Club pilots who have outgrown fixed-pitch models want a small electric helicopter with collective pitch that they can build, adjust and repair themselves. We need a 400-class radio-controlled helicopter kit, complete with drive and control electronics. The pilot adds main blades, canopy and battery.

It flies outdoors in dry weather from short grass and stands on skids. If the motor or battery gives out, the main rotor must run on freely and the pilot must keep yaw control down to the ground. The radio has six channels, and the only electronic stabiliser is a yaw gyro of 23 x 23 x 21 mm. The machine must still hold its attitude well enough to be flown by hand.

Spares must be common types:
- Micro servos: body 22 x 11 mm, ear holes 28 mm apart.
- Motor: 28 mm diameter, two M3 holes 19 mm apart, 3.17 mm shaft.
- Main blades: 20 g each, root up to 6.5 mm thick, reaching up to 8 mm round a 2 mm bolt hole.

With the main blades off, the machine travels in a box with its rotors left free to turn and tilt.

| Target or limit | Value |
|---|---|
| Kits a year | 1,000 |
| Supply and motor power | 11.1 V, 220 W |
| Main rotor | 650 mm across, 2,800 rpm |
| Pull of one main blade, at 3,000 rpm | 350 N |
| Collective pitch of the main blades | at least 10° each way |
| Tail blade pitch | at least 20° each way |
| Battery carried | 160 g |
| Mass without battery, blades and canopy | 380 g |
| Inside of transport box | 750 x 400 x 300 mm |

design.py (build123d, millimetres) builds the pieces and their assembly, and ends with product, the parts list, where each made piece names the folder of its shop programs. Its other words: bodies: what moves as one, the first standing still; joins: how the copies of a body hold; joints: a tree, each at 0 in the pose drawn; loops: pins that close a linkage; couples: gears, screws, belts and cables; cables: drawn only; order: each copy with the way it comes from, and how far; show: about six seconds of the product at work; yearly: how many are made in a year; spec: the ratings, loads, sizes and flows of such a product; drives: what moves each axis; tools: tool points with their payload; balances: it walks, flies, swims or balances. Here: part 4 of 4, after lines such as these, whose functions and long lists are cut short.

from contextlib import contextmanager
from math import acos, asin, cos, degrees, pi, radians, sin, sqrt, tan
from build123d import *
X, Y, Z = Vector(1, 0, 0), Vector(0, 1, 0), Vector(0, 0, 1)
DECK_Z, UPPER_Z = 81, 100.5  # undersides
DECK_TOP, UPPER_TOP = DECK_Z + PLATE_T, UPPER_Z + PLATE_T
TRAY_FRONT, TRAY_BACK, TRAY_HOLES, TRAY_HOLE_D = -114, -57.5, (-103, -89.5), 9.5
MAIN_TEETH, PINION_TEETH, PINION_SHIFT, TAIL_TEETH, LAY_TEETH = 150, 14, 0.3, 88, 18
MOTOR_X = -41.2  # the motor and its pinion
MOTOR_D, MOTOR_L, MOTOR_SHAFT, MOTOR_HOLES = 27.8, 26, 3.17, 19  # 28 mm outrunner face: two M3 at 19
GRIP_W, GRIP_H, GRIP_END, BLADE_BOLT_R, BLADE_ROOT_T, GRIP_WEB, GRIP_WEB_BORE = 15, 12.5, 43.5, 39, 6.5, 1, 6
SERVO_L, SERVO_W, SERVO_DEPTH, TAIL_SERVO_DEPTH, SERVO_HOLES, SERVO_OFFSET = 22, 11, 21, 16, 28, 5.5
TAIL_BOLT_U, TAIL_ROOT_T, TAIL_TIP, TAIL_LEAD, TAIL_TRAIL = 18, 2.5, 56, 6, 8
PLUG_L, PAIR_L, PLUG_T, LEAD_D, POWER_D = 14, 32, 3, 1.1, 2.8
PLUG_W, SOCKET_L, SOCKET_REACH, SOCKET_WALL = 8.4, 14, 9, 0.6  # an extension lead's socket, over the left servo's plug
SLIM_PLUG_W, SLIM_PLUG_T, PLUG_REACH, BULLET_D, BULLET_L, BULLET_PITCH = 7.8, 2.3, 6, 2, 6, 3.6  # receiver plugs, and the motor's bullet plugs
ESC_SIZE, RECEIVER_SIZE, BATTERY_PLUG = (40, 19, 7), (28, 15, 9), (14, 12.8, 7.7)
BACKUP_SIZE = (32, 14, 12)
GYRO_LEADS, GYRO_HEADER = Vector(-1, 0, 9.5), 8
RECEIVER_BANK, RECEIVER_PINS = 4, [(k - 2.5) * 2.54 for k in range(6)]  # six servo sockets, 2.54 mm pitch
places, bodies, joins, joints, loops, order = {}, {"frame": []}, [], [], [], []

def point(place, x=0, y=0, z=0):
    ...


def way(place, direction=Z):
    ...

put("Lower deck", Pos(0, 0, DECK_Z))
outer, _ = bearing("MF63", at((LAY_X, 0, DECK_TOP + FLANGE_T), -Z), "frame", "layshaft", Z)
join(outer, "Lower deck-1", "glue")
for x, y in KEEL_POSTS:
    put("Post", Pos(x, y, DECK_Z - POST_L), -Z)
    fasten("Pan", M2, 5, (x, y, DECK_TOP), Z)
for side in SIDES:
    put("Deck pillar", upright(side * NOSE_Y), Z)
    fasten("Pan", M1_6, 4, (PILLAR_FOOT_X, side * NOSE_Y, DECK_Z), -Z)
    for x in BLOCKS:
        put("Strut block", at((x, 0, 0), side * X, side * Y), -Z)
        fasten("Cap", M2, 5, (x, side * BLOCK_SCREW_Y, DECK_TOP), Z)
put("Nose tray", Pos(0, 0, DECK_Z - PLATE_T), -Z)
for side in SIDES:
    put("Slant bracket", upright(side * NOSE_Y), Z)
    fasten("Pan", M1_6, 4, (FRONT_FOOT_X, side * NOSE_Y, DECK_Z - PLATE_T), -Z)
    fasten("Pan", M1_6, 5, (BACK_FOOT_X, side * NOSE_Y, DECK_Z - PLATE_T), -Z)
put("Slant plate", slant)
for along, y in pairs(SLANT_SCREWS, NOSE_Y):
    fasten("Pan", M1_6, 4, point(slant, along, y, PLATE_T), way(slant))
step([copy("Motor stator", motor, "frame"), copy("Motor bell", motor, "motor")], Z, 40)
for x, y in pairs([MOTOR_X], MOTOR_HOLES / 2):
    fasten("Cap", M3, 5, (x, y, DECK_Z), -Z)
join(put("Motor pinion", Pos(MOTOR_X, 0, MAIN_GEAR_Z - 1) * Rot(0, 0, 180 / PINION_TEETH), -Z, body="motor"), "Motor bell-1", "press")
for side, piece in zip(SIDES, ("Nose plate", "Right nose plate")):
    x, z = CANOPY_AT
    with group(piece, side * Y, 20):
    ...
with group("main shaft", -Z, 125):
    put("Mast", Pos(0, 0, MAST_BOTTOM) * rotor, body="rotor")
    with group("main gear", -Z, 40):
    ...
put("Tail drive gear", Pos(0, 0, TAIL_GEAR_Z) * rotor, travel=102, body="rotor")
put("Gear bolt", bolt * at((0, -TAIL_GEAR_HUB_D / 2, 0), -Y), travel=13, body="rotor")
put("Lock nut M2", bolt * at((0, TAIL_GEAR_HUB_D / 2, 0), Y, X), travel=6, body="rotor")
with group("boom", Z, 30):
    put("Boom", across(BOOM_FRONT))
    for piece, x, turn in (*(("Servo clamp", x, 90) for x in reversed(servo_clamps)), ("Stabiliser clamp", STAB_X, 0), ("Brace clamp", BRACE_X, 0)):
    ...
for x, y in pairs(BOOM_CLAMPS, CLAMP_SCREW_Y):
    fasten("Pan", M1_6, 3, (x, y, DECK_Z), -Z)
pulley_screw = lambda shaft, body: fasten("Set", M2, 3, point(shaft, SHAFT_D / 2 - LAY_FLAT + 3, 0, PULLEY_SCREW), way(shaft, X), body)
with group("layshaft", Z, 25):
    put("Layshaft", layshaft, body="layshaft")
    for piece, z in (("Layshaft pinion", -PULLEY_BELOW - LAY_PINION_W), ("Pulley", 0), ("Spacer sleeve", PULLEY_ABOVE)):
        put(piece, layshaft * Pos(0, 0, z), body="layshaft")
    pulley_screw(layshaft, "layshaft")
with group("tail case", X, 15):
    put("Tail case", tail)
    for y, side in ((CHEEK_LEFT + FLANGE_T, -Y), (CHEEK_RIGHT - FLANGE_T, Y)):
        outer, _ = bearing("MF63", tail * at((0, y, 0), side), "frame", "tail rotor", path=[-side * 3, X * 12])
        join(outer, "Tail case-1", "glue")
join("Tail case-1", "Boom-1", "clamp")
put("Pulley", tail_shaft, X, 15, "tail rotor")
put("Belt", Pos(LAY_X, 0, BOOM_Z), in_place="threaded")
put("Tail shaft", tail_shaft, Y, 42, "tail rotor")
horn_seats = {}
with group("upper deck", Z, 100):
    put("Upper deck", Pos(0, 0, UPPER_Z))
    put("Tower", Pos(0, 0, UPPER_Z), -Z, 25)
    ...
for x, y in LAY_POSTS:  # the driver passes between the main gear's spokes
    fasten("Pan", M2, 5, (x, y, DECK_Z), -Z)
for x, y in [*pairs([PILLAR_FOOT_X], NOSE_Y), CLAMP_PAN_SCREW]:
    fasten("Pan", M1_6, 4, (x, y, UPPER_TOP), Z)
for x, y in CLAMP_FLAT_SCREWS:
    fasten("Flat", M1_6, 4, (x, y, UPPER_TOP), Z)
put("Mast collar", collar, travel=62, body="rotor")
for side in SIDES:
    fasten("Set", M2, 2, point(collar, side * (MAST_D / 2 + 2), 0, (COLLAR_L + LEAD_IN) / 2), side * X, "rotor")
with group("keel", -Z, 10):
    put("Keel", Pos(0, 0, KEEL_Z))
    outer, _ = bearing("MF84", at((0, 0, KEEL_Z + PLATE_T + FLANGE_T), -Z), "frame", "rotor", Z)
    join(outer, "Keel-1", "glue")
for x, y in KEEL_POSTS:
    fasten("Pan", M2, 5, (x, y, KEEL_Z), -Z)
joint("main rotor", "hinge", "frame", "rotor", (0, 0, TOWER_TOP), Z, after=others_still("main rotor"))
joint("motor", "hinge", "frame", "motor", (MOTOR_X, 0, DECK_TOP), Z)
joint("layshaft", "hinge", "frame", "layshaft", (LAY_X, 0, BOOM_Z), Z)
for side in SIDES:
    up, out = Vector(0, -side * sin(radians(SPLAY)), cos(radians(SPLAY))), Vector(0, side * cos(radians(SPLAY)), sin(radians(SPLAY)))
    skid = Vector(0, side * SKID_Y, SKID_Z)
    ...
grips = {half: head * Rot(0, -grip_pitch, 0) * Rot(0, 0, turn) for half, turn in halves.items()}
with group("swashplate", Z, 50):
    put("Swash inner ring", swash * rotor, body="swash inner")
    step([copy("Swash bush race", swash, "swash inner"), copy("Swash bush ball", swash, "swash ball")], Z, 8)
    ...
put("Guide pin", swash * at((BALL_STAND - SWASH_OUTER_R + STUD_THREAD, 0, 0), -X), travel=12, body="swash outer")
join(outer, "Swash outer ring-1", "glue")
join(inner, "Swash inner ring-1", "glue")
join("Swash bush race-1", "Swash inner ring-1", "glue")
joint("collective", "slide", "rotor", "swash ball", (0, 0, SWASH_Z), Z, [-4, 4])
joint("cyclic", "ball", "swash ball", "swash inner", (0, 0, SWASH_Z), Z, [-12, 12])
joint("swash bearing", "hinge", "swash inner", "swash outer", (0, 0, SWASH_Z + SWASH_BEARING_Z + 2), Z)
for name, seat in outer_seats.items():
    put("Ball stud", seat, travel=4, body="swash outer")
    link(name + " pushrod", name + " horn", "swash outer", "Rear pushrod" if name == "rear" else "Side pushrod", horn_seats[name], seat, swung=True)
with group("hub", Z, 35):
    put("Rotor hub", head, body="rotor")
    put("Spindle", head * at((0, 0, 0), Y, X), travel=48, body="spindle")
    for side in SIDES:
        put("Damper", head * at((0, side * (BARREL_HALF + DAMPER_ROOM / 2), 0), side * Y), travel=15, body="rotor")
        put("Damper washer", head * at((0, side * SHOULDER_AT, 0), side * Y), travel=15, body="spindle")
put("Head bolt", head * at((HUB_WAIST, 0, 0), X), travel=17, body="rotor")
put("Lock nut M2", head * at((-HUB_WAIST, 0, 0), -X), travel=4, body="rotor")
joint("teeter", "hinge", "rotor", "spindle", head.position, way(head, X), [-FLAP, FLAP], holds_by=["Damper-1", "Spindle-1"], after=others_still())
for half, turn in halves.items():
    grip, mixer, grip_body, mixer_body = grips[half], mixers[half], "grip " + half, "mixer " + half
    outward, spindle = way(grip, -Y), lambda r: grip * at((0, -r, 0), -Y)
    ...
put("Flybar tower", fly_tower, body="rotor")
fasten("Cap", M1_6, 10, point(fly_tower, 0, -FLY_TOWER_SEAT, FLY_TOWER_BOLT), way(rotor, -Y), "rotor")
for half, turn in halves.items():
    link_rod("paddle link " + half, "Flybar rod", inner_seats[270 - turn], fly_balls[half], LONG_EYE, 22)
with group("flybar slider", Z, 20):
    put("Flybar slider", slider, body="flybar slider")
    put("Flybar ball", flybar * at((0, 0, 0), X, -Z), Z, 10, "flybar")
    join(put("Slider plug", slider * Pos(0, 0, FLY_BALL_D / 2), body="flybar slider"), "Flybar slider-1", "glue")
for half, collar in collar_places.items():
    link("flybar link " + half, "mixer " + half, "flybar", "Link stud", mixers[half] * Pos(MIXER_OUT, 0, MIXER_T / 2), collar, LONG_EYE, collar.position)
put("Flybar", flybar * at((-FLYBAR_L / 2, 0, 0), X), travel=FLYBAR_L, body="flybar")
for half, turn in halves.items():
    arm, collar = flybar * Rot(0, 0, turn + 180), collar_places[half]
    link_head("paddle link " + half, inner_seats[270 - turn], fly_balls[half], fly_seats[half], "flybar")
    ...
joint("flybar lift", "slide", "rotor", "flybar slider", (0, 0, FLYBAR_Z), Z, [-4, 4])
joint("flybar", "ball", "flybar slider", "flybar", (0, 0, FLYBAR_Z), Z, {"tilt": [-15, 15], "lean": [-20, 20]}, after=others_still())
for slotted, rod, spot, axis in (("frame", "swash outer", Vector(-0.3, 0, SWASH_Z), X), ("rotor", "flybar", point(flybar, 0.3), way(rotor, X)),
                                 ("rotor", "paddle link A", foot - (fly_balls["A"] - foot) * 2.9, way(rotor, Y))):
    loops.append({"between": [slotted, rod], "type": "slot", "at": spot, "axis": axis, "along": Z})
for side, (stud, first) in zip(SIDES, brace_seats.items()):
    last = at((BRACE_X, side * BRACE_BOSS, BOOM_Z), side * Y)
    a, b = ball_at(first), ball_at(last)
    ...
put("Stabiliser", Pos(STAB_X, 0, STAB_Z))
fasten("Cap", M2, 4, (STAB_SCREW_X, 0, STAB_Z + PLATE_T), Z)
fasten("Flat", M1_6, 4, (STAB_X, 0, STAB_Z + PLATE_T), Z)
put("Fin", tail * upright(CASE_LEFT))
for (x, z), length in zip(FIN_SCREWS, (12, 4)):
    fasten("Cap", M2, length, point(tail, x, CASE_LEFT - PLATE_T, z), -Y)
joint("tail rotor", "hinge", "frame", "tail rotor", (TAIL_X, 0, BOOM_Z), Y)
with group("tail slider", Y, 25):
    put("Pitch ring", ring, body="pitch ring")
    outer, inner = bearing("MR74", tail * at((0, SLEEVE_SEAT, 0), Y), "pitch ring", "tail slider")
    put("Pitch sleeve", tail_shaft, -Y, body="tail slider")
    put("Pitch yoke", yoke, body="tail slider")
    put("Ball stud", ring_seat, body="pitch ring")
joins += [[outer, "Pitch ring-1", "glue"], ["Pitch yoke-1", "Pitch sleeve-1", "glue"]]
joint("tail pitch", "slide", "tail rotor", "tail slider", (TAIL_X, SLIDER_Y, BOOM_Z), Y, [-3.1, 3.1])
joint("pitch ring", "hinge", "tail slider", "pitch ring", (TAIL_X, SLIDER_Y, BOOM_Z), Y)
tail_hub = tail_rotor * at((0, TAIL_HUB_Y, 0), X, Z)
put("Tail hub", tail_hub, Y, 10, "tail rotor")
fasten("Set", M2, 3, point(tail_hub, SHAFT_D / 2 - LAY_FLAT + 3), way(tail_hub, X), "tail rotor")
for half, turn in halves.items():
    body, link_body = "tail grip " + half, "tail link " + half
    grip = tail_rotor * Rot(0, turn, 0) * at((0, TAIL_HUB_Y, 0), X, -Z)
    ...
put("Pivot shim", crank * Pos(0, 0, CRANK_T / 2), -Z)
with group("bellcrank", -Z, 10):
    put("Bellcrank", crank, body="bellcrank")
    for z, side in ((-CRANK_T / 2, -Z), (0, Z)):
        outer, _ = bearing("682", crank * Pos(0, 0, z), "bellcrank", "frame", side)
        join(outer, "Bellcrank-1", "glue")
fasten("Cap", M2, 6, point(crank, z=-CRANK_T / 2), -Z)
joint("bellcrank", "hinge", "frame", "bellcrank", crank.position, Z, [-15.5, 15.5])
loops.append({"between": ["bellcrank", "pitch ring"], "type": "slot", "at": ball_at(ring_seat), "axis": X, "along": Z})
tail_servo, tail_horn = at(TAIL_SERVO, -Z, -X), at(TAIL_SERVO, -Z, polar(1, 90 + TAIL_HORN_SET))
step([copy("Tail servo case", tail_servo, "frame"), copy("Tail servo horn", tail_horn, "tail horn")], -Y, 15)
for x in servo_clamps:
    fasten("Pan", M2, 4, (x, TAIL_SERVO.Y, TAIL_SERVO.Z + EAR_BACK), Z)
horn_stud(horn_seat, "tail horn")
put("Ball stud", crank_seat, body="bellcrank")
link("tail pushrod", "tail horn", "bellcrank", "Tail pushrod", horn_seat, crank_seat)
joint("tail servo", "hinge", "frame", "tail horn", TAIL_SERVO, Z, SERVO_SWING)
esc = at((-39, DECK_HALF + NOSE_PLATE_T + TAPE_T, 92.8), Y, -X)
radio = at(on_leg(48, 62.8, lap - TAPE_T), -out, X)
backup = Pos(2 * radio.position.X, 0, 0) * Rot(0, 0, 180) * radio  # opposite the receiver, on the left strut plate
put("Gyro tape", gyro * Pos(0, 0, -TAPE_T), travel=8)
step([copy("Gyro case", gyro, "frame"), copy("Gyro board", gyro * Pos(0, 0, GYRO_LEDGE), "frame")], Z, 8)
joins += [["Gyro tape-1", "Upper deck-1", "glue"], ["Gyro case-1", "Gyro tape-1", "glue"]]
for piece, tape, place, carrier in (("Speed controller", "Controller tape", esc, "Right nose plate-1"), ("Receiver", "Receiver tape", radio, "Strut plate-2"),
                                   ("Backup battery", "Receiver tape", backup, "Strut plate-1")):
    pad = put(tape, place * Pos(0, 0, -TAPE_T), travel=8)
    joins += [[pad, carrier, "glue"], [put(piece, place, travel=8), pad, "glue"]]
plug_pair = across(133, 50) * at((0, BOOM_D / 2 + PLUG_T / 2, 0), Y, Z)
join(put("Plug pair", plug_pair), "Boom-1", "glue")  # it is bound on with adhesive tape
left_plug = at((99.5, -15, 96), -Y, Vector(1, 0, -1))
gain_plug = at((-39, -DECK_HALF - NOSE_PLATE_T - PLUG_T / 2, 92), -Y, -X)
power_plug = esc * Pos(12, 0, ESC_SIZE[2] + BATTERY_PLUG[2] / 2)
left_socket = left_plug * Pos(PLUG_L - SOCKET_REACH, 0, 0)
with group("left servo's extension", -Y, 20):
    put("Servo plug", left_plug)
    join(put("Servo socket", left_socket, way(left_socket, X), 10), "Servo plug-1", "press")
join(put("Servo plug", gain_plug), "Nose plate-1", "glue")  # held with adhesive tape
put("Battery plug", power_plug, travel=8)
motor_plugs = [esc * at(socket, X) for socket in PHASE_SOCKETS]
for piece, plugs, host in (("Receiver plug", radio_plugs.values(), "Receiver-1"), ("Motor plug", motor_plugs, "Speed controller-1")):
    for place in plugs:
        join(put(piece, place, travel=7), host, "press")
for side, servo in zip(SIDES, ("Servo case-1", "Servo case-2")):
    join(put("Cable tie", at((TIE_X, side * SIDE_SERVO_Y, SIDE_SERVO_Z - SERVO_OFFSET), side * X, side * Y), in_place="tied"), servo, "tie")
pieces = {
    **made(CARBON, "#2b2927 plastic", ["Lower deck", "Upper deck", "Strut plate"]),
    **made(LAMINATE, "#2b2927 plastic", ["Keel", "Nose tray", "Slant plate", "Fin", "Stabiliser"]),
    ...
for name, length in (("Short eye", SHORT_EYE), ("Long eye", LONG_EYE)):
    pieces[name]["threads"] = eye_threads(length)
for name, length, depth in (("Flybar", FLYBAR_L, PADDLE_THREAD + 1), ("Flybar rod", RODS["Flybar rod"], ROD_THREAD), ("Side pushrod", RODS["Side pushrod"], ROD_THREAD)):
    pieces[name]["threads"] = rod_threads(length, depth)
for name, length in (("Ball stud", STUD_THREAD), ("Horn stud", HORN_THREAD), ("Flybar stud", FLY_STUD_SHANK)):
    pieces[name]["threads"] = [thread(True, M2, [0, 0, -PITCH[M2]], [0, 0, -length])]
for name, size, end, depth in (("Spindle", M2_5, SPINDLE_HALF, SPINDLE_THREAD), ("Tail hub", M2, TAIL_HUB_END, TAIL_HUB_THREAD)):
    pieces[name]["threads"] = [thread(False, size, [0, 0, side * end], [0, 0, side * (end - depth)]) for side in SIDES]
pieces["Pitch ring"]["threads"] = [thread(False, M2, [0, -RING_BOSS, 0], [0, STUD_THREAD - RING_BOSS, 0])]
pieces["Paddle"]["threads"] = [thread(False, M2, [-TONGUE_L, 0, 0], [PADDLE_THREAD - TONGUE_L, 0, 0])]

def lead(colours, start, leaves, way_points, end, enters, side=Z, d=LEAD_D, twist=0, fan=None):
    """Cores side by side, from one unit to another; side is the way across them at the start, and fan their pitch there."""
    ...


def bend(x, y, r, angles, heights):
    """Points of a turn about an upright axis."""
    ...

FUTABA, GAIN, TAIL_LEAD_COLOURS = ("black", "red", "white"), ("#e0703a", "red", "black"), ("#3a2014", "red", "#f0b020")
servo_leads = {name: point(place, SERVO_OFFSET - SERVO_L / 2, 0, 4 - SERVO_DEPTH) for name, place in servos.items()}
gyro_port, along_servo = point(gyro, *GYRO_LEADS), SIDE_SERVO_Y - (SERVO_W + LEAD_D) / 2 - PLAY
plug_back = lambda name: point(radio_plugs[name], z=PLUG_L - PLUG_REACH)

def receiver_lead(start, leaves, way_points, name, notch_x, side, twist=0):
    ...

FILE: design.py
# Rail 1, 11.1 V 30 A: battery plug (three lithium-polymer cells) > two 1.5 mm2 wires > speed controller > three bullet plugs > phase wires > motor:
#   20 A running, 25 A for seconds. There is no fuse, as on all of its class; the controller limits the current and guards the cells.
# Rail 2, 5 V 3 A: the controller's regulator > throttle lead > receiver, which feeds everything else; four stalled servos draw 2.4 A.
#   Each lead has ground, 5 V, pulse and a keyed plug: receiver > right and rear servo; receiver > extension > left servo; receiver > gyro > plug pair > tail servo.
#   The servos' potentiometers and drivers are inside them. The gyro's gain lead ends in a plug on the left nose plate, which leaves it at its default.
#   If the controller's 5 V fails, the backup battery feeds the receiver through its free gain socket.
#   The motor stops on throttle hold or loss of signal, and when the battery plug is pulled.
cables = [
    *lead(("black", "red"), power_plug.position, X, [(-43.5, 28.1, 92.8), (-37.5, 29.6, 92.3), (-31.5, 33.7, 91.5), *bend(-19, 30.2, 10, range(120, -61, -30), [90.5] + [90] * 6)], point(esc, -ESC_SIZE[0] / 2, -2.8, 3), -X, d=POWER_D),
    *lead(("black",) * 3, point(motor_plugs[1], z=BULLET_L), -X, bend(-65, 10, 10.2, range(120, 271, 30), (88.8, 88.6, 88.2, 87.5, 86.8, 86)), (MOTOR_X - MOTOR_D / 2 + 0.8, 0, DECK_TOP + 2.8), X, d=POWER_D, twist=90, fan=BULLET_PITCH),
    *receiver_lead(point(esc, -ESC_SIZE[0] / 2, 2.5, 3), X, [(-12, 17.5, 92.5), (-7, 17.5, 92), *[(x, along_servo, 92) for x in (-1, 3, 10, 15, 22)], (36, 20, 93), (48, 20.5, 92)], "throttle", 54.3, Z),
    *receiver_lead(servo_leads["right"], Z, [(20, 29, 119), (27, 33, 121), (40, 30, 108), (53, 23, 95)], "right", 56.2, Y),
    *receiver_lead(servo_leads["rear"], -X, [(23.5, 23, 119), (30, 26, 126), (42, 31, 122), (55, 28, 103)], "rear", 57.8, Y),
    *receiver_lead(gyro_port + Y * GYRO_HEADER / 2, Y, [gyro_port + Y * 12, (79, 20, 110), (66, 21, 99)], "yaw", 60, X),
    *lead(FUTABA, servo_leads["left"], Vector(1, 0, 1), [(27, -25, 114), (39, -22, 115), (60, -18, 115.5), (71, -16, 108.5), (84, -16, 103), (93, -15, 101.5)], left_plug.position, way(left_plug, X), -X),
    *lead(FUTABA, point(left_socket, SOCKET_L), way(left_socket, X), [(116, -12, 79), (115, -5, 75.5), (102, 1, 72), (80, 5, 65), (67, 7.5, 58), (60.5, 9.3, 56.8)], plug_back("left"), -way(radio), way(left_socket, Y)),
    *lead(("black", "red"), point(backup, -RECEIVER_BANK - RECEIVER_PINS[4], 0, BACKUP_SIZE[2]), way(backup), [(plug_back("backup").X, -2, 56.5)], plug_back("backup"), -way(radio)),
    *lead(FUTABA, gyro_port + Vector(0.8, -GYRO_HEADER / 2), -Y, [gyro_port + Vector(0.9, -12), (88, -16.5, 113), (97, -17, 113), (108.5, -14, 109), (118, -11, 98.5), (126, -9, 94)], plug_pair.position, X),
    *lead(GAIN, gyro_port + Vector(-0.8, -GYRO_HEADER / 2), -Y, [gyro_port + Vector(-0.8, -12), (83, -15, 112.5), *[(x, -along_servo, z) for x, z in ((79, 112.5), (72, 112.5), (58, 100), (50, 92), (36, 92), (22, 92), (15, 92), (10, 92), (3, 92), (-1, 92))],
                                                      (-7, -17.5, 92), (-12, -17.5, 92), (-26, -17.7, 92)], gain_plug.position, way(gain_plug, X)),
    *lead(TAIL_LEAD_COLOURS, point(plug_pair, PAIR_L), X, [(180, -3, 102), (194, 0, 103.5), (212, 5, 101), (227, 13, 96.5), (244, 19, 85), (254, 17, 72), (281, 4, 69), (306, -5, 65), (323, -8, 76), (340, -11, 93.5),
                                                           (354, -13, 107), (369, -14, 112.5), (384, -14, 113), (386.8, -14, 111.8), (388, -14, 109), (386.8, -14, 106.2)], point(tail_servo, SERVO_OFFSET - SERVO_L / 2, 0, 3.5 - TAIL_SERVO_DEPTH), -X),
]

product = {
    "name": "Class collective-pitch model helicopter",
    "yearly": 1000,
    "pieces": pieces,
    "bodies": bodies,
    "joins": joins,
    "joints": joints,
    "loops": loops,
    "couples": [
        {"follows": "motor", "drive": "main rotor", "ratio": -MAIN_TEETH / PINION_TEETH, "between": ["Motor pinion-1", "Main gear-1"]},
        {"follows": "layshaft", "drive": "main rotor", "ratio": -TAIL_TEETH / LAY_TEETH, "between": ["Layshaft pinion-1", "Tail drive gear-1"]},
        {"follows": "tail rotor", "drive": "layshaft", "ratio": -1, "between": ["Pulley-2", "Pulley-1"], "belt": "Belt-1"},  # equal pulleys, and a quarter twist
    ],
    "drives": [
        {"joint": "main rotor", "by": ["Motor stator-1", "Motor bell-1"], "rated": 0.4, "peak": 0.75, "speed": 16800},
        *[{"joint": name + " servo", "by": [f"Servo case-{k}", f"Servo horn-{k}"], "rated": 0.1, "peak": 0.15, "speed": 545} for k, name in enumerate(horn_seats, 1)],
        {"joint": "tail servo", "by": ["Tail servo case-1", "Tail servo horn-1"], "rated": 0.08, "peak": 0.12, "speed": 545},
    ],
    "balances": True,  # it flies, once a pilot has fitted blades and battery
    "order": order,
    "tools": [{"on": "Nose tray-1", "at": [TRAY_FRONT, 0, DECK_Z], "payload_kg": 0.16}],  # the flight battery, strapped on where it balances the machine at the mast
    "cables": cables,
    "show": [
        {"move": {"main rotor": 0, "left servo": 23, "right servo": 23, "rear servo": 23, "tail servo": 35}, "seconds": 0.8},
        {"move": {"main rotor": 0, "left servo": -23, "right servo": -23, "rear servo": -23, "tail servo": -35}, "seconds": 1},
        {"move": {"main rotor": -180, "left servo": 12, "right servo": 12, "rear servo": -12, "tail servo": 0}, "seconds": 1.4, "steady": True},
        {"move": {"main rotor": -450, "left servo": 15, "right servo": -15, "rear servo": 0, "tail servo": 20}, "seconds": 1.5, "steady": True},
        {"move": {"main rotor": -720, "left servo": 0, "right servo": 0, "rear servo": 0, "tail servo": 0}, "seconds": 1.5, "steady": True},
    ],
    "spec": {
        "grams": 380,
        "volts": 11.1, "watts": 220,
        "loads": [{"on": "Blade grip-1", "newtons": 350, "way": way(grips["A"], -Y), "at": point(grips["A"], y=-BLADE_BOLT_R)},  # a 20 g blade at 3000 rpm
                  {"on": "Tail grip-1", "newtons": 145, "way": way(tail_hub), "at": point(tail_hub, z=TAIL_BOLT_U)}],  # blade, grip and bolt at 14,700 rpm
    },
}
